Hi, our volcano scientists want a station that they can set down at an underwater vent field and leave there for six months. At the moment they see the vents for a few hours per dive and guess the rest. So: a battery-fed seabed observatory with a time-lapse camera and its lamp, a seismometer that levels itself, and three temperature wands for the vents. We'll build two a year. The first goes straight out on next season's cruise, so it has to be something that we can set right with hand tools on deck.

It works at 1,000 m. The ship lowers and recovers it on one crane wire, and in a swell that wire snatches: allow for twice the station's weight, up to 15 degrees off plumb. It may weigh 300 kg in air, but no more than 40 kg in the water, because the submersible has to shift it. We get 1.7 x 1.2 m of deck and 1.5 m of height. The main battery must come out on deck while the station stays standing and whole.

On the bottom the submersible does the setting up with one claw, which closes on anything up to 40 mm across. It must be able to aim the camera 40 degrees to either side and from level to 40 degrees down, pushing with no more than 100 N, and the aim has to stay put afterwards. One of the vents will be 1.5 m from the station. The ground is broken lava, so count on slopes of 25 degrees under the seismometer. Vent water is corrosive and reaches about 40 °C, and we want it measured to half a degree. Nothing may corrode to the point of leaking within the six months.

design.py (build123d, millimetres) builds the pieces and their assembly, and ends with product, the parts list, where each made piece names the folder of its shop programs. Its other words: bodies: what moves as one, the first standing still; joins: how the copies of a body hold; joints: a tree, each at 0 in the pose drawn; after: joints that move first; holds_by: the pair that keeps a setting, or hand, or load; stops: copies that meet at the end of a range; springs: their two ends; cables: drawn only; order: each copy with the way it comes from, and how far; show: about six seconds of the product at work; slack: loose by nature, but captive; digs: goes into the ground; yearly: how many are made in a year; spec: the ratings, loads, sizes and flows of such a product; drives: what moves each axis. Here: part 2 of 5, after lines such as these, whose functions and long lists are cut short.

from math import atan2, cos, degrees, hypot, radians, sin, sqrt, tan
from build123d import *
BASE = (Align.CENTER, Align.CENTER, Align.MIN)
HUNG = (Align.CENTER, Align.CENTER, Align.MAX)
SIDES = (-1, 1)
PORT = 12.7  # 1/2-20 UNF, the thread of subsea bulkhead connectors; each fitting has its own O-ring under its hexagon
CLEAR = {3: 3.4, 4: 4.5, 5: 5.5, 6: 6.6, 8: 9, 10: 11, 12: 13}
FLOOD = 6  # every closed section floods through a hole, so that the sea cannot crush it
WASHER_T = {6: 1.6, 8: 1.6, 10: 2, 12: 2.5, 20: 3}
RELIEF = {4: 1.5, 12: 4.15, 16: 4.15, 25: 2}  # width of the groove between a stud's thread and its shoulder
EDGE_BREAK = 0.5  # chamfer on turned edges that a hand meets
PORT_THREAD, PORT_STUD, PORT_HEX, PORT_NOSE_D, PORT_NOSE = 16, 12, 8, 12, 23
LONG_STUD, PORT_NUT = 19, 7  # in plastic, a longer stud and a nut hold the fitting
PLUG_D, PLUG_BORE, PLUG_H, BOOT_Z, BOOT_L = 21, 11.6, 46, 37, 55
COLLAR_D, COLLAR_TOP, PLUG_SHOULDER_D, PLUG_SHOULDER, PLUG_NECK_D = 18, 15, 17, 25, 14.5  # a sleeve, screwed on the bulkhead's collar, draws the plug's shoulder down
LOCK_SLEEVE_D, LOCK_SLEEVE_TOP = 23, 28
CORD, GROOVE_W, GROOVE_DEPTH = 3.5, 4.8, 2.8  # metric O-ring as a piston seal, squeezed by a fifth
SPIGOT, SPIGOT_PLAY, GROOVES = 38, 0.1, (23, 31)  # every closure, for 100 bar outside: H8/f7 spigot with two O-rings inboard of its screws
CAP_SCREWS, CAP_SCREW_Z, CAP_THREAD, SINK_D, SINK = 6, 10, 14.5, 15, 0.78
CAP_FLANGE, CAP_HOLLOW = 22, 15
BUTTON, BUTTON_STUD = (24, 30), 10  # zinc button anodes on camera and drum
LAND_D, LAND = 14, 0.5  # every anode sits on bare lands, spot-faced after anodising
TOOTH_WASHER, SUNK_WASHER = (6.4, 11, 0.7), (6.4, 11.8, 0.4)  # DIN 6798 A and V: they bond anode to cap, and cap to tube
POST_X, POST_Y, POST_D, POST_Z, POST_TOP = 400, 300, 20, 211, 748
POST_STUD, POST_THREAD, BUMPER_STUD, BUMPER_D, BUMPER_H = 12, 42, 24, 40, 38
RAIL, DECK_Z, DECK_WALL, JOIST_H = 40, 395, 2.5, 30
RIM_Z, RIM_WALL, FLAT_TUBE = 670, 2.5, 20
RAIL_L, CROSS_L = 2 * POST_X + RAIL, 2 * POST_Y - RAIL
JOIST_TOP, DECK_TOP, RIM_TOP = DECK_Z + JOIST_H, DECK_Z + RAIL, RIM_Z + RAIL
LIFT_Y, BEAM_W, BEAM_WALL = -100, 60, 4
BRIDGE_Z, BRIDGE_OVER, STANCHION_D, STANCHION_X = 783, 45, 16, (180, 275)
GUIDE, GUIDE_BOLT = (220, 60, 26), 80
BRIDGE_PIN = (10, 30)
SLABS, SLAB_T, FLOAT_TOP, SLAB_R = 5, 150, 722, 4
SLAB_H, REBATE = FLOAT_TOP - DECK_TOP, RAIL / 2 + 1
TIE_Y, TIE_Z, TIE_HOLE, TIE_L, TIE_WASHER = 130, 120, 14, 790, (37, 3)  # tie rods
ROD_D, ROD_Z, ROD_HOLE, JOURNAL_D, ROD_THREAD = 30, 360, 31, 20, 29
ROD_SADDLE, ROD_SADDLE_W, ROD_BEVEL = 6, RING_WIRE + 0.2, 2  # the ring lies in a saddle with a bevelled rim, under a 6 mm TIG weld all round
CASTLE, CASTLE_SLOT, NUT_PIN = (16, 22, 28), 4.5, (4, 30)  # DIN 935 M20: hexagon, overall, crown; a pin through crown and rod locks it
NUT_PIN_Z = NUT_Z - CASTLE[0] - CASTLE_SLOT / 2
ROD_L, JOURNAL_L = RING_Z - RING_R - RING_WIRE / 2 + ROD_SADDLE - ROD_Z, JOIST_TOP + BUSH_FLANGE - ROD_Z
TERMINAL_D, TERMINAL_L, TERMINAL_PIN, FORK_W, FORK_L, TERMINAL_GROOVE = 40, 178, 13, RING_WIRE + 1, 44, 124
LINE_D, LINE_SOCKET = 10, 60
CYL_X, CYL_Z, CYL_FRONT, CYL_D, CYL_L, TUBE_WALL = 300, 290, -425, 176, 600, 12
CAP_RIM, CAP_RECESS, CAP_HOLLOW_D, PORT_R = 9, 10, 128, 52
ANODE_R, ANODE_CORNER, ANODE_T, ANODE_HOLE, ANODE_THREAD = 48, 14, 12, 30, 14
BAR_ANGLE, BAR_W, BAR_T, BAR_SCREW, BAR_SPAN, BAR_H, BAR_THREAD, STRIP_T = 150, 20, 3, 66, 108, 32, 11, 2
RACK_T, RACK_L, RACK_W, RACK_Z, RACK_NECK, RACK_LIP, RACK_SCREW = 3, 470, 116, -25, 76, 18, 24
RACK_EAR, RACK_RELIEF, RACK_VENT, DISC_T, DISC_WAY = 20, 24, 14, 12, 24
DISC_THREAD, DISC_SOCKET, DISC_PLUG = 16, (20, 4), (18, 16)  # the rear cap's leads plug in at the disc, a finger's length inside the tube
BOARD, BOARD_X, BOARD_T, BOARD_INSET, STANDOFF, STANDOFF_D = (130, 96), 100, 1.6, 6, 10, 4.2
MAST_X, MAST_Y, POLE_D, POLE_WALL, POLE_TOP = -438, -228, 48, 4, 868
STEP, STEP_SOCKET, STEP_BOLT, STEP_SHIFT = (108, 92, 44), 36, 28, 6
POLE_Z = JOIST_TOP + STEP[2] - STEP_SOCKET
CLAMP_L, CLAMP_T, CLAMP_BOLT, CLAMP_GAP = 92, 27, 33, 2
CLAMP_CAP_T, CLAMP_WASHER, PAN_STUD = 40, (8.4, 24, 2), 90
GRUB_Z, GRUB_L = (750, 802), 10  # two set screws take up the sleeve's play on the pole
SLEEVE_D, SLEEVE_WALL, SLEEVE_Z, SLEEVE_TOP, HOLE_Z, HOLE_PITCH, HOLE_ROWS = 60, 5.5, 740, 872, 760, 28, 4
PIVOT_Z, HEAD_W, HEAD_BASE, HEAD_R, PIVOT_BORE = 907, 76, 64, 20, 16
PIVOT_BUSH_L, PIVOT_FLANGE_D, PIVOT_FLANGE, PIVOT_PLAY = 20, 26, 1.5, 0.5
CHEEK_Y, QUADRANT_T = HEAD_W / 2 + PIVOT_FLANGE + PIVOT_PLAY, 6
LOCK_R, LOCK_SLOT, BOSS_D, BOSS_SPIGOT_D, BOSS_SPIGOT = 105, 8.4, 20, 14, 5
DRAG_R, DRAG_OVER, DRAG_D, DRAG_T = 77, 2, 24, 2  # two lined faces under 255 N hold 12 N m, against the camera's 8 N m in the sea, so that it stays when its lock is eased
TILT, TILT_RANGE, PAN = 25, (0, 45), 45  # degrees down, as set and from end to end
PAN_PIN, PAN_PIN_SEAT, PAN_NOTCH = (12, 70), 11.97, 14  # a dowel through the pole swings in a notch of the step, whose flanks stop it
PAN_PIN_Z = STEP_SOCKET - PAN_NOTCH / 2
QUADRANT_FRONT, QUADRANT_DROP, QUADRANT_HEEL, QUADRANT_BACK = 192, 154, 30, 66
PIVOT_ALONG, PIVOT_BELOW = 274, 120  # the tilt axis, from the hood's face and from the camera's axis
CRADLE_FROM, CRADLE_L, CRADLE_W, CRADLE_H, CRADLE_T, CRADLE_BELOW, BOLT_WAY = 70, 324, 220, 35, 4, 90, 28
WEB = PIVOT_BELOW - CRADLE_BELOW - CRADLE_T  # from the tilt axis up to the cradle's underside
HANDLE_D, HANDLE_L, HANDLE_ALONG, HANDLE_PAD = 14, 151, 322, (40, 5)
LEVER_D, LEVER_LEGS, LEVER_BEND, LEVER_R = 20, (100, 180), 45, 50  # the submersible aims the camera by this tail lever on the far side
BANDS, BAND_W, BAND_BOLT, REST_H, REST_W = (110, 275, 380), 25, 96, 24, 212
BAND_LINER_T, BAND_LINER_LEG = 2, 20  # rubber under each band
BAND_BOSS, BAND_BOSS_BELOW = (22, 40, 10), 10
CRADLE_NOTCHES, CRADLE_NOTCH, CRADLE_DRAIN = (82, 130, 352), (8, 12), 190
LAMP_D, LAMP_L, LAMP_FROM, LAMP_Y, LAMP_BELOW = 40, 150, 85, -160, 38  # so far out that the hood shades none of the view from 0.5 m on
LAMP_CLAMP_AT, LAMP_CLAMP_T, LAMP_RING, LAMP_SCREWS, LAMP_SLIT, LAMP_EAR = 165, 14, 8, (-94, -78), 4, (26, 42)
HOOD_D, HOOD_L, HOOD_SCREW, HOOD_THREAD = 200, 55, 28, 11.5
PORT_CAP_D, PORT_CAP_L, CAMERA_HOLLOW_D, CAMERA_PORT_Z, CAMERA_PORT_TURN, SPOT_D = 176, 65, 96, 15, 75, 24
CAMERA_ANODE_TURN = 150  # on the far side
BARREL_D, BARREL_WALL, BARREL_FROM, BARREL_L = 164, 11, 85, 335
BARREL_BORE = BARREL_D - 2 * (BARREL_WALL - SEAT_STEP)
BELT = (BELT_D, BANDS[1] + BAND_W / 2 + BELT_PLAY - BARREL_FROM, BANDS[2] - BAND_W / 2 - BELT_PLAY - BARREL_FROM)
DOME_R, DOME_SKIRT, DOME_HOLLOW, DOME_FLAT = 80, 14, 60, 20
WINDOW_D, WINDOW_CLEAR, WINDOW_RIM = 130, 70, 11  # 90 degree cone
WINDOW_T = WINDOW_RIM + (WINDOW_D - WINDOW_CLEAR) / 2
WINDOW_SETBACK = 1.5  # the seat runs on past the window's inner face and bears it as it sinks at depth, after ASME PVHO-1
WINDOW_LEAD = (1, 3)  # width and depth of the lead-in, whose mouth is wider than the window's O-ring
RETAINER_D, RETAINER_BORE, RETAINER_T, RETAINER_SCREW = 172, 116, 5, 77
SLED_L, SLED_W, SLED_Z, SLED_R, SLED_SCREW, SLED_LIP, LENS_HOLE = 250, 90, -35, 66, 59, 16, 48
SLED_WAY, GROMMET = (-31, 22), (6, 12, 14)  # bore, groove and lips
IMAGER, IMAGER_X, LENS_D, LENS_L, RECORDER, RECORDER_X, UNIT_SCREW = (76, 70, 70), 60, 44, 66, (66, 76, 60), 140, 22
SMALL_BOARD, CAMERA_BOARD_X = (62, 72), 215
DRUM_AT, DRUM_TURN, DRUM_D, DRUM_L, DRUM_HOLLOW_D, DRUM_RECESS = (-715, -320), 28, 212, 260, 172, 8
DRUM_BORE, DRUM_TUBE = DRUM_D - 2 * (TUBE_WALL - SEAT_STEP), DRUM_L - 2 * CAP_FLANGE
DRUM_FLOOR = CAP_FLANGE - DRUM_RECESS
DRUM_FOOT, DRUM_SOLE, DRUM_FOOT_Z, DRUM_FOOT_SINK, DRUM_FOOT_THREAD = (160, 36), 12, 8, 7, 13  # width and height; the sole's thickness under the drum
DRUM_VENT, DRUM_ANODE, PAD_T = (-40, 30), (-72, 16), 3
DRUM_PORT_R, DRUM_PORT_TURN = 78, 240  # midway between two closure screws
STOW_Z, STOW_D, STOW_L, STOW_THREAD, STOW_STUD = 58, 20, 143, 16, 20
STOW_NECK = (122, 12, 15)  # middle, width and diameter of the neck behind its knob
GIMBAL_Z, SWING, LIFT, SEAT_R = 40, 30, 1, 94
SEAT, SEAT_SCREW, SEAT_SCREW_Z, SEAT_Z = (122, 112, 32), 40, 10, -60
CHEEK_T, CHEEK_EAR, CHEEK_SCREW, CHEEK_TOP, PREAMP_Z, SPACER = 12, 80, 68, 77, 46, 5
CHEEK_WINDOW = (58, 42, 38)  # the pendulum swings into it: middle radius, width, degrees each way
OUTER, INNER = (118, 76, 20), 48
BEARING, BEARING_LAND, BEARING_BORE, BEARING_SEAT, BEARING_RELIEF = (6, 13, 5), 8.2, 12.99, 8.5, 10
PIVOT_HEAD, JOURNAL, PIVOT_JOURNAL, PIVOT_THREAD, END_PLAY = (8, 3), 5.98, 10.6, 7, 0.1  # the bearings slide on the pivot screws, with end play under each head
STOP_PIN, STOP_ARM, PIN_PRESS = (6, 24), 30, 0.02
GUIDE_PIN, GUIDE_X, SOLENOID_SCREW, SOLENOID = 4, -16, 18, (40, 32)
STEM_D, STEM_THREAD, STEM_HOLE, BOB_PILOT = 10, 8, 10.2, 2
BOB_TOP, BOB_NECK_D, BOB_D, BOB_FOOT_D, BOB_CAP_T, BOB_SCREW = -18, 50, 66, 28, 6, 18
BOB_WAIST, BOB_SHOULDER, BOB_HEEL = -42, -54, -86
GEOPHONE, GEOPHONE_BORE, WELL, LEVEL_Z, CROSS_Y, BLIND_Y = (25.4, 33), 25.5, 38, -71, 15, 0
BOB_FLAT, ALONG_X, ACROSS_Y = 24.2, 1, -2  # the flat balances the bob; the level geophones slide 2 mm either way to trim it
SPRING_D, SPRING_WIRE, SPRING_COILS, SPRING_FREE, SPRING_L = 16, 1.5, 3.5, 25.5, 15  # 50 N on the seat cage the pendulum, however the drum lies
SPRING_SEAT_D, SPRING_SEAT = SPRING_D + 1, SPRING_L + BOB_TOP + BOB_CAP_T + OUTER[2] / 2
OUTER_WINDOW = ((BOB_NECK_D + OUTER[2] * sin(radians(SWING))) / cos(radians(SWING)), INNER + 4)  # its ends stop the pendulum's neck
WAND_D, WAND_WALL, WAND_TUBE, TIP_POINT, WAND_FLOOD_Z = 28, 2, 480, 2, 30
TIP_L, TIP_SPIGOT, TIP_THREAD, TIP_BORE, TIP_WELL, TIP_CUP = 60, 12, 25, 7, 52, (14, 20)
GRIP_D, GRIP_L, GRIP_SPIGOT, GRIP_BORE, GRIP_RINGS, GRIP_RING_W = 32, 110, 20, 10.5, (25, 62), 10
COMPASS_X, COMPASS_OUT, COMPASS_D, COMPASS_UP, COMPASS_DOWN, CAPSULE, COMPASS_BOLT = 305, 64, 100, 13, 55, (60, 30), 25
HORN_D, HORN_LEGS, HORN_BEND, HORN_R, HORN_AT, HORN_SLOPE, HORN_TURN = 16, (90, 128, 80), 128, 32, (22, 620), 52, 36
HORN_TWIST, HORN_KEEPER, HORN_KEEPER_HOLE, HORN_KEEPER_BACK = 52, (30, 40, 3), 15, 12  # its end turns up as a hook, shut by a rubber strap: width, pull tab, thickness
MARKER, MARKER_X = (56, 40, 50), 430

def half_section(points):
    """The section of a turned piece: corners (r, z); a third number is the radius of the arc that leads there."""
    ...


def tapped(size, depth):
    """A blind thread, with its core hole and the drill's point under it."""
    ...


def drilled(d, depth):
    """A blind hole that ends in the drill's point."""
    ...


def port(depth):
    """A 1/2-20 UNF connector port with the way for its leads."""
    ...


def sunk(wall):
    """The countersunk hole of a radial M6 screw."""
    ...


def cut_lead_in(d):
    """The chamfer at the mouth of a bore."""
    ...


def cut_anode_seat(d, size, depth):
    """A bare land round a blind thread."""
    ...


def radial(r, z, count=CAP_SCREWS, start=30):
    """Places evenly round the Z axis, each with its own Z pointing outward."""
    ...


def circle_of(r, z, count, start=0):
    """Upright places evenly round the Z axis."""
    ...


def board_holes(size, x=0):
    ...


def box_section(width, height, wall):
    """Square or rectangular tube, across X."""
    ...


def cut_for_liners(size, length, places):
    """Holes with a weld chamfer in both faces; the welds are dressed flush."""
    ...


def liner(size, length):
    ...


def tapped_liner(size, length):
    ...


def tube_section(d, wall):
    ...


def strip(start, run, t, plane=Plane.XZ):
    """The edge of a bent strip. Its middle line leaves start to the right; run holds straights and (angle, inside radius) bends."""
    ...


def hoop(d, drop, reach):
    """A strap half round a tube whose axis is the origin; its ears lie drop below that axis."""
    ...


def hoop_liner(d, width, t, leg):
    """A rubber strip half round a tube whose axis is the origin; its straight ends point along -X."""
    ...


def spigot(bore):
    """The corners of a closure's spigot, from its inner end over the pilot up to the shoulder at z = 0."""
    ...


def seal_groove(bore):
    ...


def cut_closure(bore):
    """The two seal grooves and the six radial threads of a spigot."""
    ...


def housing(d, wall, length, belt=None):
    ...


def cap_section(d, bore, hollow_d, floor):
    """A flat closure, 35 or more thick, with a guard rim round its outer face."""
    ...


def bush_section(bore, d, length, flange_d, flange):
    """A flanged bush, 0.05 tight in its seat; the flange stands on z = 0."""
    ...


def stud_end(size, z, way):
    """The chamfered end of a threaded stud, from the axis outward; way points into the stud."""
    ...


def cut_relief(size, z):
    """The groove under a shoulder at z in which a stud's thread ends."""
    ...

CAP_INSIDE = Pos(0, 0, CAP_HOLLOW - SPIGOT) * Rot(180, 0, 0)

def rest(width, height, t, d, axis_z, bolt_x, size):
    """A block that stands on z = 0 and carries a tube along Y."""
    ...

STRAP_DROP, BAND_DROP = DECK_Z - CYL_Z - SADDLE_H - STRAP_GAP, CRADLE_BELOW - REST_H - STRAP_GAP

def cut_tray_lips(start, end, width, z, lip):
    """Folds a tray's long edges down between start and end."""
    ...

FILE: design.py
def bare_board(size):
    with BuildPart() as board:
        with BuildSketch():
            Rectangle(*size)
            with Locations(*board_holes(size)):
                Circle(3.2 / 2, mode=Mode.SUBTRACT)
        extrude(amount=BOARD_T)
    return board.part


def make_power_board():
    return bare_board(BOARD)


def make_logger_board():
    return bare_board(BOARD)


def make_camera_board():
    return bare_board(SMALL_BOARD)


def make_preamp_board():
    return bare_board(SMALL_BOARD)


# ================================================================ float and top frame
def slab(centre):
    with BuildPart() as block:
        with BuildSketch():
            RectangleRounded(SLAB_T, 2 * POST_Y, SLAB_R)
        extrude(amount=SLAB_H)
        with Locations(*[(0, side * POST_Y, RIM_Z - DECK_TOP) for side in SIDES]):
            Box(SLAB_T, 2 * REBATE, SLAB_H, align=BASE, mode=Mode.SUBTRACT)
        with Locations(*[Pos(0, side * TIE_Y, TIE_Z) * Rot(0, 90, 0) for side in SIDES]):
            Hole(TIE_HOLE / 2)
        if centre:
            with Locations((0, LIFT_Y)):
                Hole(ROD_HOLE / 2)
    return block.part


def make_float_slab():
    return slab(False)


def make_centre_slab():
    return slab(True)


RIM_STUDS, RIM_SIDE_BOLTS = [Pos(side * POST_X, 0) for side in SIDES], [Pos(MAST_Y + side * CLAMP_BOLT, 0) for side in SIDES]
BRIDGE_BOLTS, COMPASS_BOLTS = [Pos(x, 0) for x in (-GUIDE_BOLT, GUIDE_BOLT, MARKER_X)], [Pos(COMPASS_X + side * COMPASS_BOLT, 0) * Rot(90, 0, 0) for side in SIDES]


def make_post_liner():
    return liner(POST_STUD, RAIL)


def make_rim_liner():
    return liner(8, FLAT_TUBE)


def make_clamp_liner():
    return tapped_liner(8, FLAT_TUBE)


def make_compass_liner():
    return liner(6, RAIL)


def make_rim_rail():
    with BuildPart() as rail:
        extrude(box_section(RAIL, RAIL, RIM_WALL), RAIL_L / 2, both=True)
        cut_for_liners(POST_STUD, RAIL, RIM_STUDS)
    return rail.part


def make_rim_side():
    with BuildPart() as rail:
        extrude(box_section(RAIL, FLAT_TUBE, RIM_WALL), CROSS_L / 2, both=True)
        cut_for_liners(8, FLAT_TUBE, RIM_SIDE_BOLTS)
        Hole(FLOOD / 2)
    return rail.part


def make_bridge_leg():
    with BuildPart() as leg:
        extrude(box_section(RAIL, FLAT_TUBE, RIM_WALL), (BRIDGE_Z - RIM_TOP) / 2, both=True)
        Hole(FLOOD / 2)
    return leg.part


BRIDGE_FROM, BRIDGE_TO = -POST_X - FLAT_TUBE / 2, POST_X + FLAT_TUBE / 2 + BRIDGE_OVER


def make_bridge_bar():
    with BuildPart() as bar:
        extrude(Pos(BRIDGE_FROM, 0) * box_section(RAIL, FLAT_TUBE, RIM_WALL), BRIDGE_TO - BRIDGE_FROM, dir=(1, 0, 0))
        Hole(ROD_HOLE / 2)
        cut_for_liners(8, FLAT_TUBE, BRIDGE_BOLTS)
        cut_for_liners(6, RAIL, COMPASS_BOLTS)
    return bar.part


def make_stanchion():
    with BuildPart() as stanchion:
        Cylinder(STANCHION_D / 2, BRIDGE_Z - FLOAT_TOP, align=BASE)
    return stanchion.part


def make_bridge_pin():  # the marker line is made fast on it for the descent
    return make_pin(*BRIDGE_PIN)


def elbow(legs, angle, r):
    """The middle line of a bar that starts along X and bends once toward Y."""
    with BuildLine() as path:
        first = Line((0, 0), (legs[0], 0))
        bend = JernArc(first @ 1, first % 1, r, angle)
        Line(bend @ 1, bend @ 1 + (bend % 1) * legs[1])
    return path.line


HORN_HOOK = Pos(HORN_LEGS[0], HORN_R) * Rot(0, 0, HORN_BEND) * Pos(HORN_LEGS[1], -HORN_R) * Rot(HORN_TWIST, 0, 0)  # where the falling leg ends and the hook begins


def make_cable_horn():  # the wands' leads hang in coils in its hook for descent and recovery
    on_hook = lambda x, y: (HORN_HOOK * Pos(x, y)).position
    with BuildPart() as horn:
        with BuildLine() as path:
            add(elbow(HORN_LEGS, HORN_BEND, HORN_R))
            ThreePointArc(on_hook(0, 0), on_hook(HORN_R, HORN_R), on_hook(0, 2 * HORN_R))
            Line(on_hook(0, 2 * HORN_R), on_hook(-HORN_LEGS[2], 2 * HORN_R))
        with BuildSketch(Plane.YZ):
            Circle(HORN_D / 2)
        sweep(path=path.line)
    return horn.part


def make_horn_keeper():  # captive on the falling leg; its tab pulls the other eye off the hook's tip
    width, tab, t = HORN_KEEPER
    with BuildPart() as strap:
        with BuildSketch():
            with Locations((0, HORN_R + tab / 2)):
                SlotCenterToCenter(2 * HORN_R + tab, width, rotation=90)
            with Locations((0, 0), (0, 2 * HORN_R)):
                Circle(HORN_KEEPER_HOLE / 2, mode=Mode.SUBTRACT)
        extrude(amount=t)
    return strap.part


def make_rod_guide():
    with BuildPart() as guide:
        with BuildSketch():
            RectangleRounded(*GUIDE[:2], 6)
        extrude(amount=GUIDE[2])
        Hole(ROD_D / 2 + 0.1)
        with Locations((0, 0, GUIDE[2])):
            cut_lead_in(ROD_D + 0.2)
        with Locations(*[Pos(side * GUIDE_BOLT, 0) * Rot(180, 0, 0) for side in SIDES]):
            add(tapped(8, 17), mode=Mode.SUBTRACT)
    return guide.part


def make_marker():
    with BuildPart() as marker:
        with BuildSketch():
            RectangleRounded(*MARKER[:2], 5)
        extrude(amount=MARKER[2])
        with Locations(Rot(180, 0, 0)):
            add(tapped(8, 17), mode=Mode.SUBTRACT)
    return marker.part


BRACKET_T = 4


def make_compass_bracket():
    t = BRACKET_T
    with BuildPart() as bracket:
        extrude(strip((0, t / 2), [COMPASS_D / 2 - t, (90, t), COMPASS_OUT + 10 - 2 * t], t), FLAT_TUBE / 2, both=True)
        mirror(about=Plane.YZ)
        with GridLocations(2 * COMPASS_BOLT, 0, 2, 1):
            Hole(CLEAR[6] / 2)
        with Locations(Pos(0, 0, COMPASS_OUT) * Rot(0, 90, 0)):
            Hole(CLEAR[6] / 2)
    return bracket.part


BOWL_SECTION = [(0, -COMPASS_DOWN), (COMPASS_D / 2 - 12, -COMPASS_DOWN), (COMPASS_D / 2, 12 - COMPASS_DOWN, -12), (COMPASS_D / 2, COMPASS_UP - 7),
                (COMPASS_D / 2 - 12, COMPASS_UP), (CAPSULE[0] / 2 + 0.05, COMPASS_UP), (CAPSULE[0] / 2 + 0.05, COMPASS_UP - CAPSULE[1]), (0, COMPASS_UP - CAPSULE[1])]
BOWL_WAIST = (-18, 10, 5)  # middle, width, depth


def make_compass_bowl():
    with BuildPart() as bowl:
        revolve(half_section(BOWL_SECTION), Axis.Z)
        extrude(Pos(0, 0, BOWL_WAIST[0]) * tube_section(COMPASS_D, BOWL_WAIST[2]), BOWL_WAIST[1] / 2, both=True, mode=Mode.SUBTRACT)
        with Locations(*radial(COMPASS_D / 2, 0, 2, 0)):
            add(tapped(6, 13.5), mode=Mode.SUBTRACT)
    return bowl.part


# ================================================================ lifting gear
ROD_SECTION = [*stud_end(JOURNAL_D, 0, 1), (JOURNAL_D / 2, JOURNAL_L), (ROD_D / 2, JOURNAL_L), (ROD_D / 2, ROD_L - ROD_BEVEL), (ROD_D / 2 - ROD_BEVEL, ROD_L), (0, ROD_L)]
ROD_SADDLE_Z = ROD_L - ROD_SADDLE + ROD_SADDLE_W / 2


def make_lifting_rod():
    with BuildPart() as rod:
        revolve(half_section(ROD_SECTION), Axis.Z)
        with Locations(*radial(0, ROD_SADDLE_Z, 1, 0)):
            Hole(ROD_SADDLE_W / 2)
        with Locations(*radial(0, NUT_PIN_Z - ROD_Z, 1, 0)):
            Hole(NUT_PIN[0] / 2)
    return rod.part


TERMINAL_SECTION = [(0, 0), (TERMINAL_D / 2 - 4, 0), (TERMINAL_D / 2, 4), (TERMINAL_D / 2, TERMINAL_L - 22), (TERMINAL_D / 2 - 7, TERMINAL_L), (0, TERMINAL_L)]
TERMINAL_BAND = (TERMINAL_GROOVE, 8, 3)  # middle, width, depth


def make_rope_terminal():
    with BuildPart() as terminal:
        revolve(half_section(TERMINAL_SECTION), Axis.Z)
        extrude(Pos(0, 0, TERMINAL_BAND[0]) * tube_section(TERMINAL_D, TERMINAL_BAND[2]), TERMINAL_BAND[1] / 2, both=True, mode=Mode.SUBTRACT)
        with BuildSketch(Plane.YZ):
            SlotOverall(2 * FORK_L, FORK_W, rotation=90)
        extrude(amount=TERMINAL_D, both=True, mode=Mode.SUBTRACT)
        with Locations(Pos(0, 0, TERMINAL_PIN) * Rot(90, 0, 0)):
            Hole(CLEAR[10] / 2)
        with Locations((0, 0, TERMINAL_L)):
            add(drilled(LINE_D + 2, LINE_SOCKET), mode=Mode.SUBTRACT)  # the line is potted in it
    return terminal.part


# ================================================================ mast
PAN_APEX = PAN_PIN[0] / 2 / sin(radians(PAN))
PAN_SECTOR = [(PAN_APEX, 0), *[(PAN_APEX - STEP[1] * cos(radians(PAN)), side * STEP[1] * sin(radians(PAN))) for side in (1, -1)]]


def make_mast_step():
    with BuildPart() as step:
        with BuildSketch():
            with Locations((STEP_SHIFT, 0)):
                RectangleRounded(*STEP[:2], 8)
        extrude(amount=STEP[2])
        with Locations((0, 0, STEP[2])):
            CounterBoreHole(5, POLE_D / 2 + 0.1, STEP_SOCKET)
            cut_lead_in(POLE_D + 0.2)
        with Locations(*[(-POST_X - MAST_X, side * STEP_BOLT) for side in SIDES]):
            Hole(CLEAR[8] / 2)
        with BuildSketch(Plane.XY.offset(STEP[2])):
            Polygon(*PAN_SECTOR, align=None)
        extrude(amount=-PAN_NOTCH, mode=Mode.SUBTRACT)
    return step.part


def make_mast_clamp():
    return rest(CLAMP_L, CLAMP_T, RAIL, POLE_D, CLAMP_T + CLAMP_GAP / 2, CLAMP_BOLT, 8)


def make_clamp_cap():  # the outer half: 17 mm of web behind the pole carry the screws' pull
    return rest(CLAMP_L, CLAMP_CAP_T, RAIL, POLE_D, CLAMP_CAP_T + CLAMP_GAP / 2, CLAMP_BOLT, 8)


def make_mast_pole():
    with BuildPart() as pole:
        extrude(tube_section(POLE_D, POLE_WALL), POLE_TOP - POLE_Z)
        with Locations(*[radial(0, HOLE_Z - POLE_Z + row * HOLE_PITCH, 1, -45)[0] for row in range(HOLE_ROWS - 1)]):
            Hole(CLEAR[10] / 2)  # the sleeve's bolt goes through one of them, and so sets the camera's height
        with Locations(*radial(0, PAN_PIN_Z, 1, 0)):
            Hole(PAN_PIN_SEAT / 2)
    return pole.part


SLEEVE_BOSSES = [radial(SLEEVE_D / 2, PIVOT_Z - r - SLEEVE_Z, 1, 90)[0] for r in (LOCK_R, DRAG_R)]
SLEEVE_GRUBS = [radial(SLEEVE_D / 2, z - SLEEVE_Z, 1, 0)[0] for z in GRUB_Z]


def make_mast_sleeve():
    with BuildPart() as sleeve:
        extrude(tube_section(SLEEVE_D, SLEEVE_WALL), SLEEVE_TOP - SLEEVE_Z)
        with Locations(*[place for row in range(HOLE_ROWS) for place in radial(0, HOLE_Z - SLEEVE_Z + row * HOLE_PITCH, 4, 45)[:2]]):
            Hole(CLEAR[10] / 2)
        with Locations(*SLEEVE_BOSSES):
            Cylinder(BOSS_SPIGOT_D / 2, 2 * SLEEVE_WALL, align=HUNG, mode=Mode.SUBTRACT)
        with Locations(*SLEEVE_GRUBS):
            Cylinder(8 / 2, 2 * SLEEVE_WALL, align=HUNG, mode=Mode.SUBTRACT)
    return sleeve.part


def make_mast_head():
    drop = PIVOT_Z - SLEEVE_TOP
    with BuildPart() as head:
        with BuildSketch(Plane.XZ):
            with BuildLine():
                CenterArc((0, 0), HEAD_R, 0, 180)
                Polyline((-HEAD_R, 0), (-HEAD_BASE / 2, 6 - drop), (-HEAD_BASE / 2, -drop), (HEAD_BASE / 2, -drop), (HEAD_BASE / 2, 6 - drop), (HEAD_R, 0))
            make_face()
            Circle(PIVOT_BORE / 2, mode=Mode.SUBTRACT)
        extrude(amount=HEAD_W / 2, both=True)
        with Locations(*radial(HEAD_W / 2, 0, 2, 90)):
            cut_lead_in(PIVOT_BORE)
    return head.part


BOSS_L = CHEEK_Y - SLEEVE_D / 2


def boss_section(d, length):
    r = BOSS_SPIGOT_D / 2 - 0.05
    return [(0, -BOSS_SPIGOT), (r, -BOSS_SPIGOT), (r, 0), (d / 2, 0), (d / 2, length), (0, length)]


def tapped_boss(section):
    with BuildPart() as boss:
        revolve(half_section(section), Axis.Z)
        Hole(8 / 2)
    return boss.part


BOSS_SECTION, DRAG_BOSS_SECTION = boss_section(BOSS_D, BOSS_L), boss_section(DRAG_D, BOSS_L - DRAG_T)


def make_lock_boss():
    return tapped_boss(BOSS_SECTION)


def make_drag_boss():
    return tapped_boss(DRAG_BOSS_SECTION)


def make_drag_lining():
    return make_ring(LOCK_SLOT, DRAG_D, DRAG_T)

PIVOT_BUSH_SECTION = bush_section(12.2, PIVOT_BORE, PIVOT_BUSH_L, PIVOT_FLANGE_D, PIVOT_FLANGE)


def make_pivot_bush():
    with BuildPart() as bush:
        revolve(half_section(PIVOT_BUSH_SECTION), Axis.Z)
    return bush.part


# ================================================================ cradle
def cradle_channel():
    t = CRADLE_T
    with BuildPart() as cradle:
        edge = strip((0, -t / 2), [CRADLE_W / 2 - 2 * t, (-90, t), CRADLE_H - 2 * t], t, Plane.YZ.offset(CRADLE_FROM))
        extrude(edge, CRADLE_L, dir=(1, 0, 0))
        mirror(about=Plane.XZ)
        with Locations(*[(x, side * BAND_BOLT) for x in BANDS for side in SIDES]):
            Hole(CLEAR[6] / 2)
        with Locations(*[(LAMP_CLAMP_AT, y) for y in LAMP_SCREWS]):
            Hole(CLEAR[5] / 2)
        with BuildSketch(Plane.XZ.offset(-CRADLE_W / 2)):
            with Locations((PIVOT_ALONG, CRADLE_BELOW - PIVOT_BELOW - BOLT_WAY / 2)):
                SlotOverall(2 * BOLT_WAY, BOLT_WAY, rotation=90)  # the pivot bolt and its socket pass here
        extrude(amount=t, mode=Mode.SUBTRACT)
        with BuildSketch(Plane.XZ.offset(CRADLE_W / 2)):
            with Locations((CRADLE_DRAIN, -CRADLE_H / 2 - t)):
                Circle(FLOOD / 2)
        extrude(amount=-t, mode=Mode.SUBTRACT)
    return cradle.part


def make_cradle():
    width, depth = CRADLE_NOTCH
    with BuildPart() as cradle:
        add(cradle_channel())
        with BuildSketch():
            with Locations(*[(x, -CRADLE_W / 2) for x in CRADLE_NOTCHES]):
                SlotOverall(2 * depth, width, rotation=90)  # cable ties pass through these
        extrude(amount=-depth, mode=Mode.SUBTRACT)
    return cradle.part


def under_web(x):
    """The point of the cradle's underside at x from the tilt axis, as the camera is set."""
    return x, WEB / cos(radians(TILT)) + x * tan(radians(TILT))


def make_quadrant():
    with BuildPart() as quadrant:
        with BuildSketch():
            with BuildLine():
                Polyline(under_web(-QUADRANT_FRONT), (-QUADRANT_FRONT, -QUADRANT_DROP), (-QUADRANT_HEEL, -QUADRANT_DROP), (QUADRANT_BACK, -LOCK_R),
                         (QUADRANT_BACK, 25 - LOCK_R), (HEAD_R, 0), under_web(HEAD_R / 2), close=True)
            lower = make_face().vertices().filter_by_position(Axis.Y, -QUADRANT_DROP, 26 - LOCK_R)
            fillet(lower, 5)
            Circle(12.2 / 2, mode=Mode.SUBTRACT)
            travel = CenterArc((0, 0), LOCK_R, -90 + TILT - TILT_RANGE[1], TILT_RANGE[1] - TILT_RANGE[0], mode=Mode.PRIVATE)
            SlotArc(travel, LOCK_SLOT, mode=Mode.SUBTRACT)  # its ends stop the tilt
            drag = CenterArc((0, 0), DRAG_R, -90 + TILT - TILT_RANGE[1] - DRAG_OVER, TILT_RANGE[1] - TILT_RANGE[0] + 2 * DRAG_OVER, mode=Mode.PRIVATE)
            SlotArc(drag, LOCK_SLOT, mode=Mode.SUBTRACT)
        extrude(amount=QUADRANT_T)
    return quadrant.part


def make_cradle_lug():
    with BuildPart() as lug:
        with BuildSketch():
            Circle(HEAD_R)
            Rectangle(2 * HEAD_R, WEB, align=(Align.CENTER, Align.MIN))
            Circle(12.2 / 2, mode=Mode.SUBTRACT)
        extrude(amount=QUADRANT_T)
    return lug.part


def make_handle_pad():  # spreads the handle's moment over the cradle's sheet
    return make_pin(*HANDLE_PAD)


def make_aiming_handle():  # a short grip for a second hand on deck
    with BuildPart() as handle:
        Cylinder(HANDLE_D / 2, HANDLE_L, align=BASE)
    return handle.part


def make_aiming_lever():  # gripped 260 mm from the tilt axis and pressed down, it asks under 80 N in the sea, and the station keeps its feet down
    with BuildPart() as lever:
        with BuildSketch(Plane.YZ):
            Circle(LEVER_D / 2)
        sweep(path=elbow(LEVER_LEGS, LEVER_BEND, LEVER_R))
    return lever.part


def make_camera_rest():
    return rest(REST_W, REST_H, BAND_W, BARREL_D, CRADLE_BELOW, BAND_BOLT, 6)


def make_camera_band():
    with BuildPart() as band:
        extrude(hoop(BARREL_D + 2 * BAND_LINER_T, BAND_DROP, REST_W / 2), BAND_W / 2, both=True)
        with GridLocations(2 * BAND_BOLT, 0, 2, 1):
            Hole(CLEAR[6] / 2)
    return band.part


def make_band_liner():
    return hoop_liner(BARREL_D, BAND_W, BAND_LINER_T, BAND_LINER_LEG)


def make_band_boss():  # on the two rear bands; its thread takes a scale bar or a second lamp
    with BuildPart() as boss:
        with BuildSketch():
            RectangleRounded(*BAND_BOSS[:2], 4)
        extrude(amount=BAND_BOSS[2])
        Hole(6 / 2)
    return boss.part


LAMP_UP = CRADLE_BELOW - LAMP_BELOW
LAMP_PINCH = LAMP_EAR[1] - 8


def make_lamp_clamp():
    with BuildPart() as clamp:
        with BuildSketch() as outline:
            Circle(LAMP_D / 2 + LAMP_RING)
            Rectangle(*LAMP_EAR, align=(Align.CENTER, Align.MIN))
            Polygon((LAMP_SCREWS[0] - LAMP_Y - 10, -LAMP_UP), (LAMP_SCREWS[1] - LAMP_Y + 8, -LAMP_UP), (LAMP_SCREWS[1] - LAMP_Y + 8, -LAMP_D / 2 - LAMP_RING),
                    (LAMP_D / 2, 0), (-LAMP_D / 2, -LAMP_RING), align=None)
            fillet([v for v in outline.vertices() if abs(hypot(v.X, v.Y) - LAMP_D / 2 - LAMP_RING) < 0.01], 7)
            Circle(LAMP_D / 2, mode=Mode.SUBTRACT)
            Rectangle(LAMP_SLIT, LAMP_EAR[1], align=(Align.CENTER, Align.MIN), mode=Mode.SUBTRACT)
        extrude(amount=LAMP_CLAMP_T / 2, both=True)
        with Locations(Pos(0, LAMP_PINCH) * Rot(0, 90, 0)):
            Hole(5 / 2)
            Cylinder(CLEAR[5] / 2, LAMP_EAR[0], align=HUNG, mode=Mode.SUBTRACT)
        with Locations(*[Pos(y - LAMP_Y, -LAMP_UP) * Rot(90, 0, 0) for y in LAMP_SCREWS]):
            add(tapped(5, 14), mode=Mode.SUBTRACT)
    return clamp.part


# ================================================================ camera
def make_camera_barrel():
    return housing(BARREL_D, BARREL_WALL, BARREL_L, BELT)


WINDOW_Z = PORT_CAP_L - WINDOW_T
PORT_CAP_SECTION = [(CAMERA_HOLLOW_D / 2, -SPIGOT), *spigot(BARREL_BORE), (PORT_CAP_D / 2 - EDGE_BREAK, 0), (PORT_CAP_D / 2, EDGE_BREAK),
                    (PORT_CAP_D / 2, PORT_CAP_L - 1), (PORT_CAP_D / 2 - 1, PORT_CAP_L), (WINDOW_D / 2 + WINDOW_LEAD[0], PORT_CAP_L), (WINDOW_D / 2, PORT_CAP_L - WINDOW_LEAD[1]),
                    (WINDOW_D / 2, PORT_CAP_L - WINDOW_RIM), (WINDOW_CLEAR / 2, WINDOW_Z), (WINDOW_CLEAR / 2, 5), (CAMERA_HOLLOW_D / 2, -12)]
CAMERA_PORT = radial(PORT_CAP_D / 2 - 1, CAMERA_PORT_Z, 1, 0)[0]
CAMERA_VENT = Rot(0, 0, 180) * CAMERA_PORT
CAMERA_ANODE = Rot(0, 0, CAMERA_ANODE_TURN) * CAMERA_PORT
RETAINER_SCREWS = circle_of(RETAINER_SCREW, PORT_CAP_L, 6, 30)
SLED_SCREWS = [Rot(0, 0, CAMERA_PORT_TURN + turn) * Pos(SLED_SCREW, 0, -SPIGOT) * Rot(180, 0, 0) for turn in (-90, 0, 90)]


def make_port_cap():
    with BuildPart() as cap:
        revolve(half_section(PORT_CAP_SECTION), Axis.Z)
        cut_closure(BARREL_BORE)
        with Locations(*radial(PORT_CAP_D / 2, BARREL_FROM - HOOD_SCREW, start=0)):
            add(tapped(6, HOOD_THREAD), mode=Mode.SUBTRACT)
        with Locations(CAMERA_ANODE):
            cut_anode_seat(SPOT_D, 8, BUTTON_STUD + 2)
        with Locations(*RETAINER_SCREWS):
            add(tapped(5, 13), mode=Mode.SUBTRACT)
        with Locations(*SLED_SCREWS):
            add(tapped(4, 9), mode=Mode.SUBTRACT)
        with Locations(CAMERA_PORT, CAMERA_VENT):
            Cylinder(SPOT_D / 2, 2, align=BASE, mode=Mode.SUBTRACT)
            add(port(PORT_CAP_D / 2 - WINDOW_CLEAR / 2 + 2), mode=Mode.SUBTRACT)
    return cap.part


WINDOW_R = (WINDOW_D - SPIGOT_PLAY) / 2
WINDOW_SECTION = [(0, WINDOW_SETBACK), (WINDOW_CLEAR / 2 + WINDOW_SETBACK, WINDOW_SETBACK), (WINDOW_R, WINDOW_R - WINDOW_CLEAR / 2), (WINDOW_R, WINDOW_T - 0.5), (WINDOW_R - 0.5, WINDOW_T), (0, WINDOW_T)]
WINDOW_GROOVE = WINDOW_T - 6


def make_window():
    with BuildPart() as window:
        revolve(half_section(WINDOW_SECTION), Axis.Z)
        with Locations((0, 0, WINDOW_GROOVE)):
            add(seal_groove(WINDOW_D), mode=Mode.SUBTRACT)
    return window.part


def make_window_retainer():
    with BuildPart() as retainer:
        extrude(tube_section(RETAINER_D, (RETAINER_D - RETAINER_BORE) / 2), RETAINER_T)
        with Locations(*RETAINER_SCREWS):
            Hole(CLEAR[5] / 2)
    return retainer.part


HOOD_BORE = PORT_CAP_D + 0.2
HOOD_SECTION = [(HOOD_BORE / 2 + 1, 0), (HOOD_D / 2 - 2, 0), (HOOD_D / 2, 2), (HOOD_D / 2, HOOD_L - 2), (HOOD_D / 2 - 2, HOOD_L), (HOOD_BORE / 2 + 1, HOOD_L),
                (HOOD_BORE / 2, HOOD_L - 1), (HOOD_BORE / 2, 1)]


def make_hood():
    with BuildPart() as hood:
        revolve(half_section(HOOD_SECTION), Axis.Z)
        with Locations(*radial(HOOD_D / 2, HOOD_L - HOOD_SCREW)):
            add(sunk((HOOD_D - HOOD_BORE) / 2), mode=Mode.SUBTRACT)
    return hood.part


DOME_CORNER = CAMERA_HOLLOW_D / 2 - DOME_FLAT
DOME_SECTION = [(0, DOME_HOLLOW), (DOME_FLAT, DOME_HOLLOW), (CAMERA_HOLLOW_D / 2, DOME_HOLLOW - DOME_CORNER, DOME_CORNER), (CAMERA_HOLLOW_D / 2, -SPIGOT),
                *spigot(BARREL_BORE), (DOME_R, 0), (DOME_R, DOME_SKIRT), (0, DOME_SKIRT + DOME_R, -DOME_R)]


def make_dome():
    with BuildPart() as dome:
        revolve(half_section(DOME_SECTION), Axis.Z)
        cut_closure(BARREL_BORE)
    return dome.part


def make_camera_sled():
    t = RACK_T
    with BuildPart() as sled:
        extrude(Pos(SLED_L, 0) * Rot(0, 0, 180) * strip((0, SLED_Z - t / 2), [SLED_L - 2 * t, (90, t), 2], t), SLED_W / 2 - 4 * t, both=True)
        with BuildSketch(Plane.YZ):
            Circle(SLED_R)
            with Locations((0, SLED_Z + 4 * t)):
                Rectangle(2 * SLED_R, SLED_R, align=(Align.CENTER, Align.MAX), mode=Mode.SUBTRACT)
            with Locations((0, SLED_Z + t)):
                Rectangle(SLED_W - 8 * t, 4 * t, align=(Align.CENTER, Align.MIN))
            Circle(LENS_HOLE / 2, mode=Mode.SUBTRACT)
            with Locations(SLED_WAY):
                Circle(GROMMET[1] / 2, mode=Mode.SUBTRACT)
            with PolarLocations(SLED_SCREW, 3, 0, 270):
                Circle(CLEAR[4] / 2, mode=Mode.SUBTRACT)
        extrude(amount=t)
        cut_tray_lips(RACK_RELIEF, SLED_L, SLED_W, SLED_Z, SLED_LIP)
        with Locations(*board_holes(SMALL_BOARD, CAMERA_BOARD_X)):
            Hole(STANDOFF_D / 2)
        with Locations(*[(x + side * UNIT_SCREW, 0) for x in (IMAGER_X, RECORDER_X) for side in SIDES]):
            Hole(CLEAR[4] / 2)
    return sled.part


# ================================================================ seismometer
def make_drum_tube():
    return housing(DRUM_D, TUBE_WALL, DRUM_TUBE)


DRUM_CAP_SECTION = cap_section(DRUM_D, DRUM_BORE, DRUM_HOLLOW_D, DRUM_FLOOR)
DRUM_BAR_SCREWS = circle_of(BAR_SCREW, DRUM_FLOOR, 2, 90)
DRUM_PORT, DRUM_ANODE_SEAT = circle_of(DRUM_PORT_R, DRUM_FLOOR, 1, DRUM_PORT_TURN)[0], Pos(*DRUM_ANODE, DRUM_FLOOR - LAND)
DRUM_FOOT_SEAT = radial(DRUM_D / 2, DRUM_FOOT_Z, 1, -90)[0]  # under each closure's flange, outboard of the seals


def make_drum_front_cap():
    with BuildPart() as cap:
        revolve(half_section(DRUM_CAP_SECTION), Axis.Z)
        cut_closure(DRUM_BORE)
        with Locations((*DRUM_VENT, DRUM_FLOOR)):
            add(port(SPIGOT + 1), mode=Mode.SUBTRACT)
        with Locations(DRUM_FOOT_SEAT):
            add(tapped(6, DRUM_FOOT_THREAD), mode=Mode.SUBTRACT)
        with Locations(*DRUM_BAR_SCREWS):
            add(tapped(6, BAR_THREAD), mode=Mode.SUBTRACT)
    return cap.part


def make_drum_rear_cap():
    with BuildPart() as cap:
        revolve(half_section(DRUM_CAP_SECTION), Axis.Z)
        cut_closure(DRUM_BORE)
        with Locations(DRUM_PORT):
            add(port(SPIGOT + 1), mode=Mode.SUBTRACT)
        with Locations((0, STOW_Z, DRUM_FLOOR)):
            add(tapped(STOW_THREAD, STOW_STUD + 3), mode=Mode.SUBTRACT)
        with Locations(DRUM_FOOT_SEAT):
            add(tapped(6, DRUM_FOOT_THREAD), mode=Mode.SUBTRACT)
        with Locations(DRUM_ANODE_SEAT):
            cut_anode_seat(SPOT_D, 8, BUTTON_STUD + 2)
        with Locations(*[CAP_INSIDE * Pos(side * CHEEK_SCREW, 0) for side in SIDES]):
            add(tapped(5, 11), mode=Mode.SUBTRACT)
    return cap.part


def make_drum_pad():
    with BuildPart() as pad:
        with BuildSketch():
            Circle(DRUM_D / 2 - CAP_RIM - 2)
            with Locations(DRUM_VENT):
                Circle(ANODE_HOLE / 2, mode=Mode.SUBTRACT)
            with GridLocations(0, 2 * BAR_SCREW - 4, 1, 2):
                RectangleRounded(BAR_W + 4, 30, 2, mode=Mode.SUBTRACT)
        extrude(amount=PAD_T)
    return pad.part


def make_drum_foot():  # one under each closure keeps the drum from rolling
    width, height = DRUM_FOOT
    with BuildPart() as foot:
        with BuildSketch(Plane.YZ.offset(DRUM_FOOT_Z - CAP_FLANGE)):
            with Locations((0, DRUM_SOLE - height / 2)):
                Rectangle(width, height)
            with Locations((0, -DRUM_D / 2)):
                Circle(DRUM_D / 2, mode=Mode.SUBTRACT)
        extrude(amount=CAP_FLANGE)
        with Locations((0, 0, DRUM_SOLE)):
            CounterBoreHole(CLEAR[6] / 2, 11 / 2, DRUM_FOOT_SINK)
    return foot.part


STOW_SECTION = [*stud_end(STOW_THREAD, -STOW_STUD, 1), (STOW_THREAD / 2, 0), (STOW_D / 2, 0), (STOW_D / 2, STOW_L - 8), (STOW_D / 2 - 4, STOW_L), (0, STOW_L)]


def make_stowing_pin():  # the drum rides on it in its socket; the submersible draws it out by the guard bar, and lays the drum down with the pin uppermost
    middle, width, d = STOW_NECK
    with BuildPart() as pin:
        revolve(half_section(STOW_SECTION), Axis.Z)
        cut_relief(STOW_THREAD, 0)
        extrude(Pos(0, 0, middle) * tube_section(STOW_D, (STOW_D - d) / 2), width / 2, both=True, mode=Mode.SUBTRACT)
    return pin.part


def make_seat():
    with BuildPart() as seat:
        Box(*SEAT, align=BASE)
        with Locations(Pos(0, 0, GIMBAL_Z - SEAT_Z) * Rot(90, 0, 0) * Rot(0, 0, 90)):
            Sphere(SEAT_R, mode=Mode.SUBTRACT)
        with Locations(*[Pos(i * SEAT[0] / 2, j * SEAT_SCREW, SEAT_SCREW_Z) * Rot(0, i * 90, 0) for i in SIDES for j in SIDES]):
            add(tapped(5, 11), mode=Mode.SUBTRACT)
    return seat.part


def cut_bearing_seat():
    """A seat for a 686 bearing, 13 N7, with a shoulder for its outer ring."""
    Cylinder(BEARING_BORE / 2, BEARING_SEAT, align=HUNG, mode=Mode.SUBTRACT)
    Cylinder(BEARING_RELIEF / 2, CHEEK_T, align=HUNG, mode=Mode.SUBTRACT)
    cut_lead_in(BEARING_BORE)


PREAMP_HOLES = [(x, PREAMP_Z + y) for y, x in board_holes(SMALL_BOARD)]
SEAT_HEAD = (9.5, 5.5)


STOP_AT = (Pos(0, GIMBAL_Z) * Rot(0, 0, SWING) * Pos(STOP_ARM, (OUTER[2] + STOP_PIN[0]) / 2)).position  # where the outer gimbal meets a cheek's pin


def make_gimbal_cheek():
    half = [(SEAT[1] / 2, SEAT_Z), (SEAT[1] / 2, SEAT_Z + SEAT[2]), (CHEEK_EAR, -8), (CHEEK_EAR, 20), (35, CHEEK_TOP)]
    r, width, spread = CHEEK_WINDOW
    with BuildPart() as cheek:
        with BuildSketch() as outline:
            Polygon(*half, *[(-x, y) for x, y in reversed(half)], align=None)
            fillet([v for v in outline.vertices() if v.Y > SEAT_Z], 8)
            SlotArc(CenterArc((0, GIMBAL_Z), r, -90 - spread, 2 * spread, mode=Mode.PRIVATE), width, mode=Mode.SUBTRACT)
        extrude(amount=CHEEK_T)
        with Locations((0, GIMBAL_Z, CHEEK_T)):
            cut_bearing_seat()
        with Locations(STOP_AT):
            Hole((STOP_PIN[0] - PIN_PRESS) / 2)
        with Locations(*[(side * SEAT_SCREW, SEAT_Z + SEAT_SCREW_Z, CHEEK_T) for side in SIDES]):
            CounterBoreHole(CLEAR[5] / 2, SEAT_HEAD[0] / 2, SEAT_HEAD[1])
        with GridLocations(2 * CHEEK_SCREW, 0, 2, 1):
            Hole(CLEAR[5] / 2)
        with Locations(*PREAMP_HOLES):
            Hole(3 / 2)
    return cheek.part


def make_outer_gimbal():
    with BuildPart() as ring:
        with BuildSketch():
            RectangleRounded(*OUTER[:2], 6)
            RectangleRounded(*OUTER_WINDOW, 6, mode=Mode.SUBTRACT)
        extrude(amount=OUTER[2] / 2, both=True)
        with Locations(*radial(OUTER[1] / 2, 0, 2, 90)):
            cut_bearing_seat()
        with Locations(*radial(OUTER[0] / 2, 0, 2, 0)):
            add(tapped(4, PIVOT_THREAD + 1.5), mode=Mode.SUBTRACT)
    return ring.part


SOLENOID_SCREWS = [(side * SOLENOID_SCREW, -side * SOLENOID_SCREW) for side in SIDES]


def make_inner_gimbal():
    with BuildPart() as block:
        with BuildSketch():
            RectangleRounded(INNER, INNER, 4)
        extrude(amount=OUTER[2] / 2, both=True)
        Hole(STEM_HOLE / 2)
        with Locations((GUIDE_X, 0)):
            Hole(GUIDE_PIN / 2 + 0.05)
        with Locations(*[(x, y, OUTER[2] / 2) for x, y in SOLENOID_SCREWS]):
            add(tapped(3, 7.5), mode=Mode.SUBTRACT)
        with Locations(*radial(INNER / 2, 0, 2, 90)):
            add(tapped(4, PIVOT_THREAD + 1.5), mode=Mode.SUBTRACT)
        with Locations((0, 0, -OUTER[2] / 2)):
            Cylinder(SPRING_SEAT_D / 2, SPRING_SEAT, align=BASE, mode=Mode.SUBTRACT)
    return block.part


def make_caging_spring():
    return make_ring(SPRING_D - 2 * SPRING_WIRE, SPRING_D, SPRING_L)


PIVOT_SECTION = [*stud_end(4, -PIVOT_JOURNAL - PIVOT_THREAD, 1), (2, -PIVOT_JOURNAL), (JOURNAL / 2 - 0.3, -PIVOT_JOURNAL), (JOURNAL / 2, 0.5 - PIVOT_JOURNAL),
                 (JOURNAL / 2, 0), (PIVOT_HEAD[0] / 2, 0), (PIVOT_HEAD[0] / 2, PIVOT_HEAD[1]), (0, PIVOT_HEAD[1])]
PIVOT_SLOT = 1.5


def make_pivot_screw():
    with BuildPart() as screw:
        revolve(half_section(PIVOT_SECTION), Axis.Z)
        cut_relief(4, -PIVOT_JOURNAL)
        with Locations((0, 0, PIVOT_HEAD[1])):
            Box(PIVOT_HEAD[0], PIVOT_SLOT, PIVOT_SLOT, align=HUNG, mode=Mode.SUBTRACT)
    return screw.part


BOB_FOOT_Z = -sqrt(SEAT_R ** 2 - (BOB_FOOT_D / 2) ** 2)
BOB_SECTION = [(0, -SEAT_R), (BOB_FOOT_D / 2, BOB_FOOT_Z, -SEAT_R), (BOB_D / 2, BOB_HEEL), (BOB_D / 2, BOB_SHOULDER), (BOB_NECK_D / 2, BOB_WAIST), (BOB_NECK_D / 2, BOB_TOP), (0, BOB_TOP)]
BOB_SCREWS = circle_of(BOB_SCREW, BOB_TOP, 2, 45)
BOB_SPOT = (27, -10)  # a spot face for the third set screw
BOB_SET_SCREWS = [*radial(BOB_NECK_D / 2, BOB_TOP - 13, 1, 90), *radial(BOB_D / 2, LEVEL_Z, 1, 90), Pos(*BOB_SPOT, LEVEL_Z) * Rot(0, 90, 0)]
BOB_SET_DEPTHS = (BOB_NECK_D / 2 - GEOPHONE[0] / 2, BOB_D / 2 - CROSS_Y - GEOPHONE[0] / 2, BOB_SPOT[0] - GEOPHONE[0] / 2)
BOB_LEAD = radial(BOB_NECK_D / 2, BOB_TOP - 4, 1, -90)[0]


def make_pendulum():
    with BuildPart() as bob:
        revolve(half_section(BOB_SECTION), Axis.Z)
        with Locations((0, -BOB_FLAT)):
            Box(BOB_D, BOB_D, SEAT_R, align=(Align.CENTER, Align.MAX, Align.MAX), mode=Mode.SUBTRACT)
        with Locations((0, 0, BOB_TOP), Pos(0, BLIND_Y - WELL, LEVEL_Z) * Rot(90, 0, 0)):
            Cylinder(GEOPHONE_BORE / 2, WELL, align=HUNG, mode=Mode.SUBTRACT)
        with Locations(Pos(0, CROSS_Y, LEVEL_Z) * Rot(0, 90, 0)):
            Hole(GEOPHONE_BORE / 2)
        with Locations(*BOB_SCREWS):
            add(tapped(4, 8), mode=Mode.SUBTRACT)
        for place, depth in (*zip(BOB_SET_SCREWS, BOB_SET_DEPTHS), (BOB_LEAD, BOB_SET_DEPTHS[0])):
            with Locations(place):
                Cylinder(4 / 2, depth + 1, align=HUNG, mode=Mode.SUBTRACT)
        with Locations(BOB_SET_SCREWS[2]):
            Cylinder(4, 10, align=BASE, mode=Mode.SUBTRACT)
    return bob.part


BOB_CAP_SECTION = [(0, -BOB_PILOT), (GEOPHONE[0] / 2, -BOB_PILOT), (GEOPHONE[0] / 2, 0), (BOB_NECK_D / 2, 0), (BOB_NECK_D / 2, BOB_CAP_T), (0, BOB_CAP_T)]


def make_pendulum_cap():
    with BuildPart() as cap:
        revolve(half_section(BOB_CAP_SECTION), Axis.Z)
        Hole(STEM_THREAD / 2)
        with Locations((GUIDE_X, 0)):
            Hole((GUIDE_PIN - PIN_PRESS) / 2)
        with Locations(*circle_of(BOB_SCREW, BOB_CAP_T, 2, 45)):
            CounterSinkHole(CLEAR[4] / 2, 9 / 2, counter_sink_angle=90)
    return cap.part


# ================================================================ temperature wands
WAND_SPIGOT_R = WAND_D / 2 - WAND_WALL - 0.05
TIP_TOP = TIP_L + TIP_SPIGOT
TIP_SECTION = [(0, 0), (TIP_POINT, 0), (WAND_D / 2, TIP_L - 4), (WAND_D / 2, TIP_L), (TIP_THREAD / 2, TIP_L), *stud_end(TIP_THREAD, TIP_TOP, -1)[::-1]]


def make_wand_tip():  # the probe is potted in its cup on the bench, and the tube is screwed on after
    with BuildPart() as tip:
        revolve(half_section(TIP_SECTION), Axis.Z)
        cut_relief(TIP_THREAD, TIP_L + RELIEF[TIP_THREAD])
        with Locations((0, 0, TIP_TOP)):
            add(drilled(TIP_BORE, TIP_WELL), mode=Mode.SUBTRACT)
            add(drilled(*TIP_CUP), mode=Mode.SUBTRACT)
    return tip.part


def make_wand_tube():
    with BuildPart() as tube:
        extrude(tube_section(WAND_D, WAND_WALL), WAND_TUBE)
        Cylinder(TIP_THREAD / 2, TIP_SPIGOT + 3, align=BASE, mode=Mode.SUBTRACT)
        with Locations(Pos(0, 0, WAND_FLOOD_Z) * Rot(90, 0, 0)):
            Hole(FLOOD / 2)  # the wand floods: the potting seals the thermistor, and the gland only grips its lead
    return tube.part


GRIP_SECTION = [(0, -GRIP_SPIGOT), (WAND_SPIGOT_R - 1, -GRIP_SPIGOT), (WAND_SPIGOT_R, 1 - GRIP_SPIGOT), (WAND_SPIGOT_R, 0), (GRIP_D / 2 - 2, 0), (GRIP_D / 2, 4),
                (GRIP_D / 2, GRIP_L - 3), (GRIP_D / 2 - 3, GRIP_L), (0, GRIP_L)]
GRIP_GROOVE, GLAND_THREAD = 2, 12


def make_wand_grip():
    with BuildPart() as grip:
        revolve(half_section(GRIP_SECTION), Axis.Z)
        for z in GRIP_RINGS:
            extrude(Pos(0, 0, z) * tube_section(GRIP_D, GRIP_GROOVE), GRIP_RING_W / 2, both=True, mode=Mode.SUBTRACT)
        Hole(GRIP_BORE / 2)
        with Locations((0, 0, GRIP_L)):
            Cylinder(12 / 2, GLAND_THREAD, align=HUNG, mode=Mode.SUBTRACT)  # M12 x 1.5
    return grip.part


# ================================================================ standard parts and bought units
SOCKET_HEAD = {3: (5.5, 2.5), 4: (7, 3), 5: (8.5, 4), 6: (10, 5), 8: (13, 6), 10: (16, 8)}  # ISO 4762: head, key
SUNK_HEAD = {4: (8.96, 2.5), 6: (13.44, 4)}  # ISO 10642: head, key
HEXAGON = {6: (10, 4), 8: (13, 5.3), 10: (16, 6.4), 12: (18, 7.5), 20: (30, 12.5)}  # ISO 4017: across flats, head
LOCK_NUT = {6: (5.2, 7), 8: (6.8, 9.2), 10: (8.4, 11.4), 12: (10.8, 14.4)}  # ISO 7040: hexagon, overall
WASHER = {6: (6.4, 12), 8: (8.4, 16), 12: (13, 24), 20: (21, 37)}  # ISO 7089


def hexagon(across, z=0):
    with BuildSketch(Plane.XY.offset(z)) as outline:
        RegularPolygon(across / 2, 6, major_radius=False)
    return outline.sketch


def make_socket_screw(size, length):
    head, key = SOCKET_HEAD[size]
    with BuildPart() as screw:
        Cylinder(head / 2, size, align=BASE)
        Cylinder(size / 2, length, align=HUNG)
        extrude(hexagon(key, size), -0.55 * size, mode=Mode.SUBTRACT)
    return screw.part


def make_sunk_screw(size, length):
    head, key = SUNK_HEAD[size]
    with BuildPart() as screw:
        revolve(half_section([(0, 0), (head / 2, 0), (size / 2, (size - head) / 2), (size / 2, -length), (0, -length)]), Axis.Z)
        extrude(hexagon(key), -0.44 * size, mode=Mode.SUBTRACT)
    return screw.part


def make_bolt(size, length):
    with BuildPart() as bolt:
        extrude(hexagon(HEXAGON[size][0]), HEXAGON[size][1])
        Cylinder(size / 2, length, align=HUNG)
    return bolt.part


def make_nut(size):
    with BuildPart() as nut:
        extrude(hexagon(HEXAGON[size][0]), LOCK_NUT[size][0])
        Cylinder(0.45 * HEXAGON[size][0], LOCK_NUT[size][1], align=BASE)
        Hole(size / 2)
    return nut.part


def make_castle_nut():
    with BuildPart() as nut:
        extrude(hexagon(HEXAGON[20][0]), CASTLE[0])
        Cylinder(CASTLE[2] / 2, CASTLE[1], align=BASE)
        Hole(20 / 2)
        with Locations(*circle_of(0, CASTLE[0], 3)):
            Box(CASTLE[2] + 2, CASTLE_SLOT, CASTLE[1], align=BASE, mode=Mode.SUBTRACT)
    return nut.part


def make_ring(bore, d, t):
    with BuildPart() as ring:
        extrude(tube_section(d, (d - bore) / 2), t)
    return ring.part


def make_washer(size):
    return make_ring(*WASHER[size], WASHER_T[size])


SUNK_WASHER_RISE = SUNK_WASHER[2] * sqrt(2)


def make_sunk_washer():
    """It lies in a closure screw's countersink, whose rim is at z = 0."""
    bore, r, step = SUNK_WASHER[0] / 2, SUNK_WASHER[1] / 2, SUNK_WASHER_RISE / 2
    low, high = bore + step - SINK_D / 2, r - SINK_D / 2
    with BuildPart() as washer:
        revolve(half_section([(bore + step, low), (r, high), (r - step, high + step), (bore, low + step)]), Axis.Z)
    return washer.part


def make_pin(d, length, align=BASE):
    with BuildPart() as pin:
        Cylinder(d / 2, length, align=align)
    return pin.part

def make_torus(r, wire):
    with BuildPart() as ring:
        Torus(r, wire / 2)
    return ring.part


def seal_size(bore):
    return int(bore - 2 * GROOVE_DEPTH)


def make_seal(bore):
    return make_torus((seal_size(bore) + CORD) / 2, CORD)


def make_bulkhead(stud):
    with BuildPart() as bulkhead:
        extrude(hexagon(19), PORT_HEX)
        Cylinder(PORT / 2, stud, align=HUNG)
        Cylinder(COLLAR_D / 2, COLLAR_TOP, align=BASE)
        Cylinder(PORT_NOSE_D / 2, PORT_NOSE, align=BASE)
    return bulkhead.part


def make_plug(boot):
    """A moulded plug, in the place of the bulkhead that it sits on; its boot points along boot."""
    bore, shoulder, neck, head = PLUG_BORE / 2, PLUG_SHOULDER_D / 2, PLUG_NECK_D / 2, PLUG_D / 2
    with BuildPart() as plug:
        revolve(half_section([(0, PORT_NOSE), (bore, PORT_NOSE), (bore, COLLAR_TOP), (shoulder, COLLAR_TOP), (shoulder, PLUG_SHOULDER), (neck, PLUG_SHOULDER),
                              (neck, LOCK_SLEEVE_TOP + 1), (head, LOCK_SLEEVE_TOP + 1), (head, PLUG_H), (0, PLUG_H)]), Axis.Z)
        fillet(plug.edges().group_by(Axis.Z)[-1], 2)
        if boot:
            with Locations(Plane((0, 0, BOOT_Z), z_dir=boot)):
                Cone(7, 6, BOOT_L, align=BASE)
    return plug.part


def make_locking_sleeve():
    bore, lip, r, foot = COLLAR_D / 2, PLUG_NECK_D / 2 + 0.25, LOCK_SLEEVE_D / 2, PORT_HEX + 1
    with BuildPart() as sleeve:
        revolve(half_section([(bore, foot), (r, foot), (r, LOCK_SLEEVE_TOP - 1), (r - 1, LOCK_SLEEVE_TOP), (lip, LOCK_SLEEVE_TOP), (lip, PLUG_SHOULDER), (bore, PLUG_SHOULDER)]), Axis.Z)
    return sleeve.part


DISC_PIN = (10, 8)


def make_disc_socket():
    with BuildPart() as socket:
        Cylinder(DISC_SOCKET[0] / 2, DISC_SOCKET[1], align=BASE)
        Cylinder(DISC_THREAD / 2, DISC_T - 2, align=HUNG)
        with Locations((0, 0, DISC_SOCKET[1])):
            Cylinder(DISC_PIN[0] / 2, DISC_PIN[1], align=HUNG, mode=Mode.SUBTRACT)
    return socket.part


def make_disc_plug():
    with BuildPart() as plug:
        Cylinder(DISC_PLUG[0] / 2, DISC_PLUG[1], align=BASE)
        Cylinder(DISC_PIN[0] / 2 + 0.02, DISC_PIN[1] - 1, align=HUNG)
    return plug.part


def make_button_anode():
    with BuildPart() as anode:
        extrude(hexagon(19), 6)
        with Locations((0, 0, 6)):
            Cone(BUTTON[0] / 2, BUTTON[0] / 2 - 2, BUTTON[1] - 6, align=BASE)
        Cylinder(8 / 2, BUTTON_STUD, align=HUNG)
    return anode.part


def make_port_nut():
    with BuildPart() as nut:
        extrude(hexagon(19), PORT_NUT)
        Hole(PORT / 2)
    return nut.part


def make_valve(height, stud):
    with BuildPart() as valve:
        extrude(hexagon(19), 6)
        Cylinder(8, height, align=BASE)
        Cylinder(PORT / 2, stud, align=HUNG)
    return valve.part
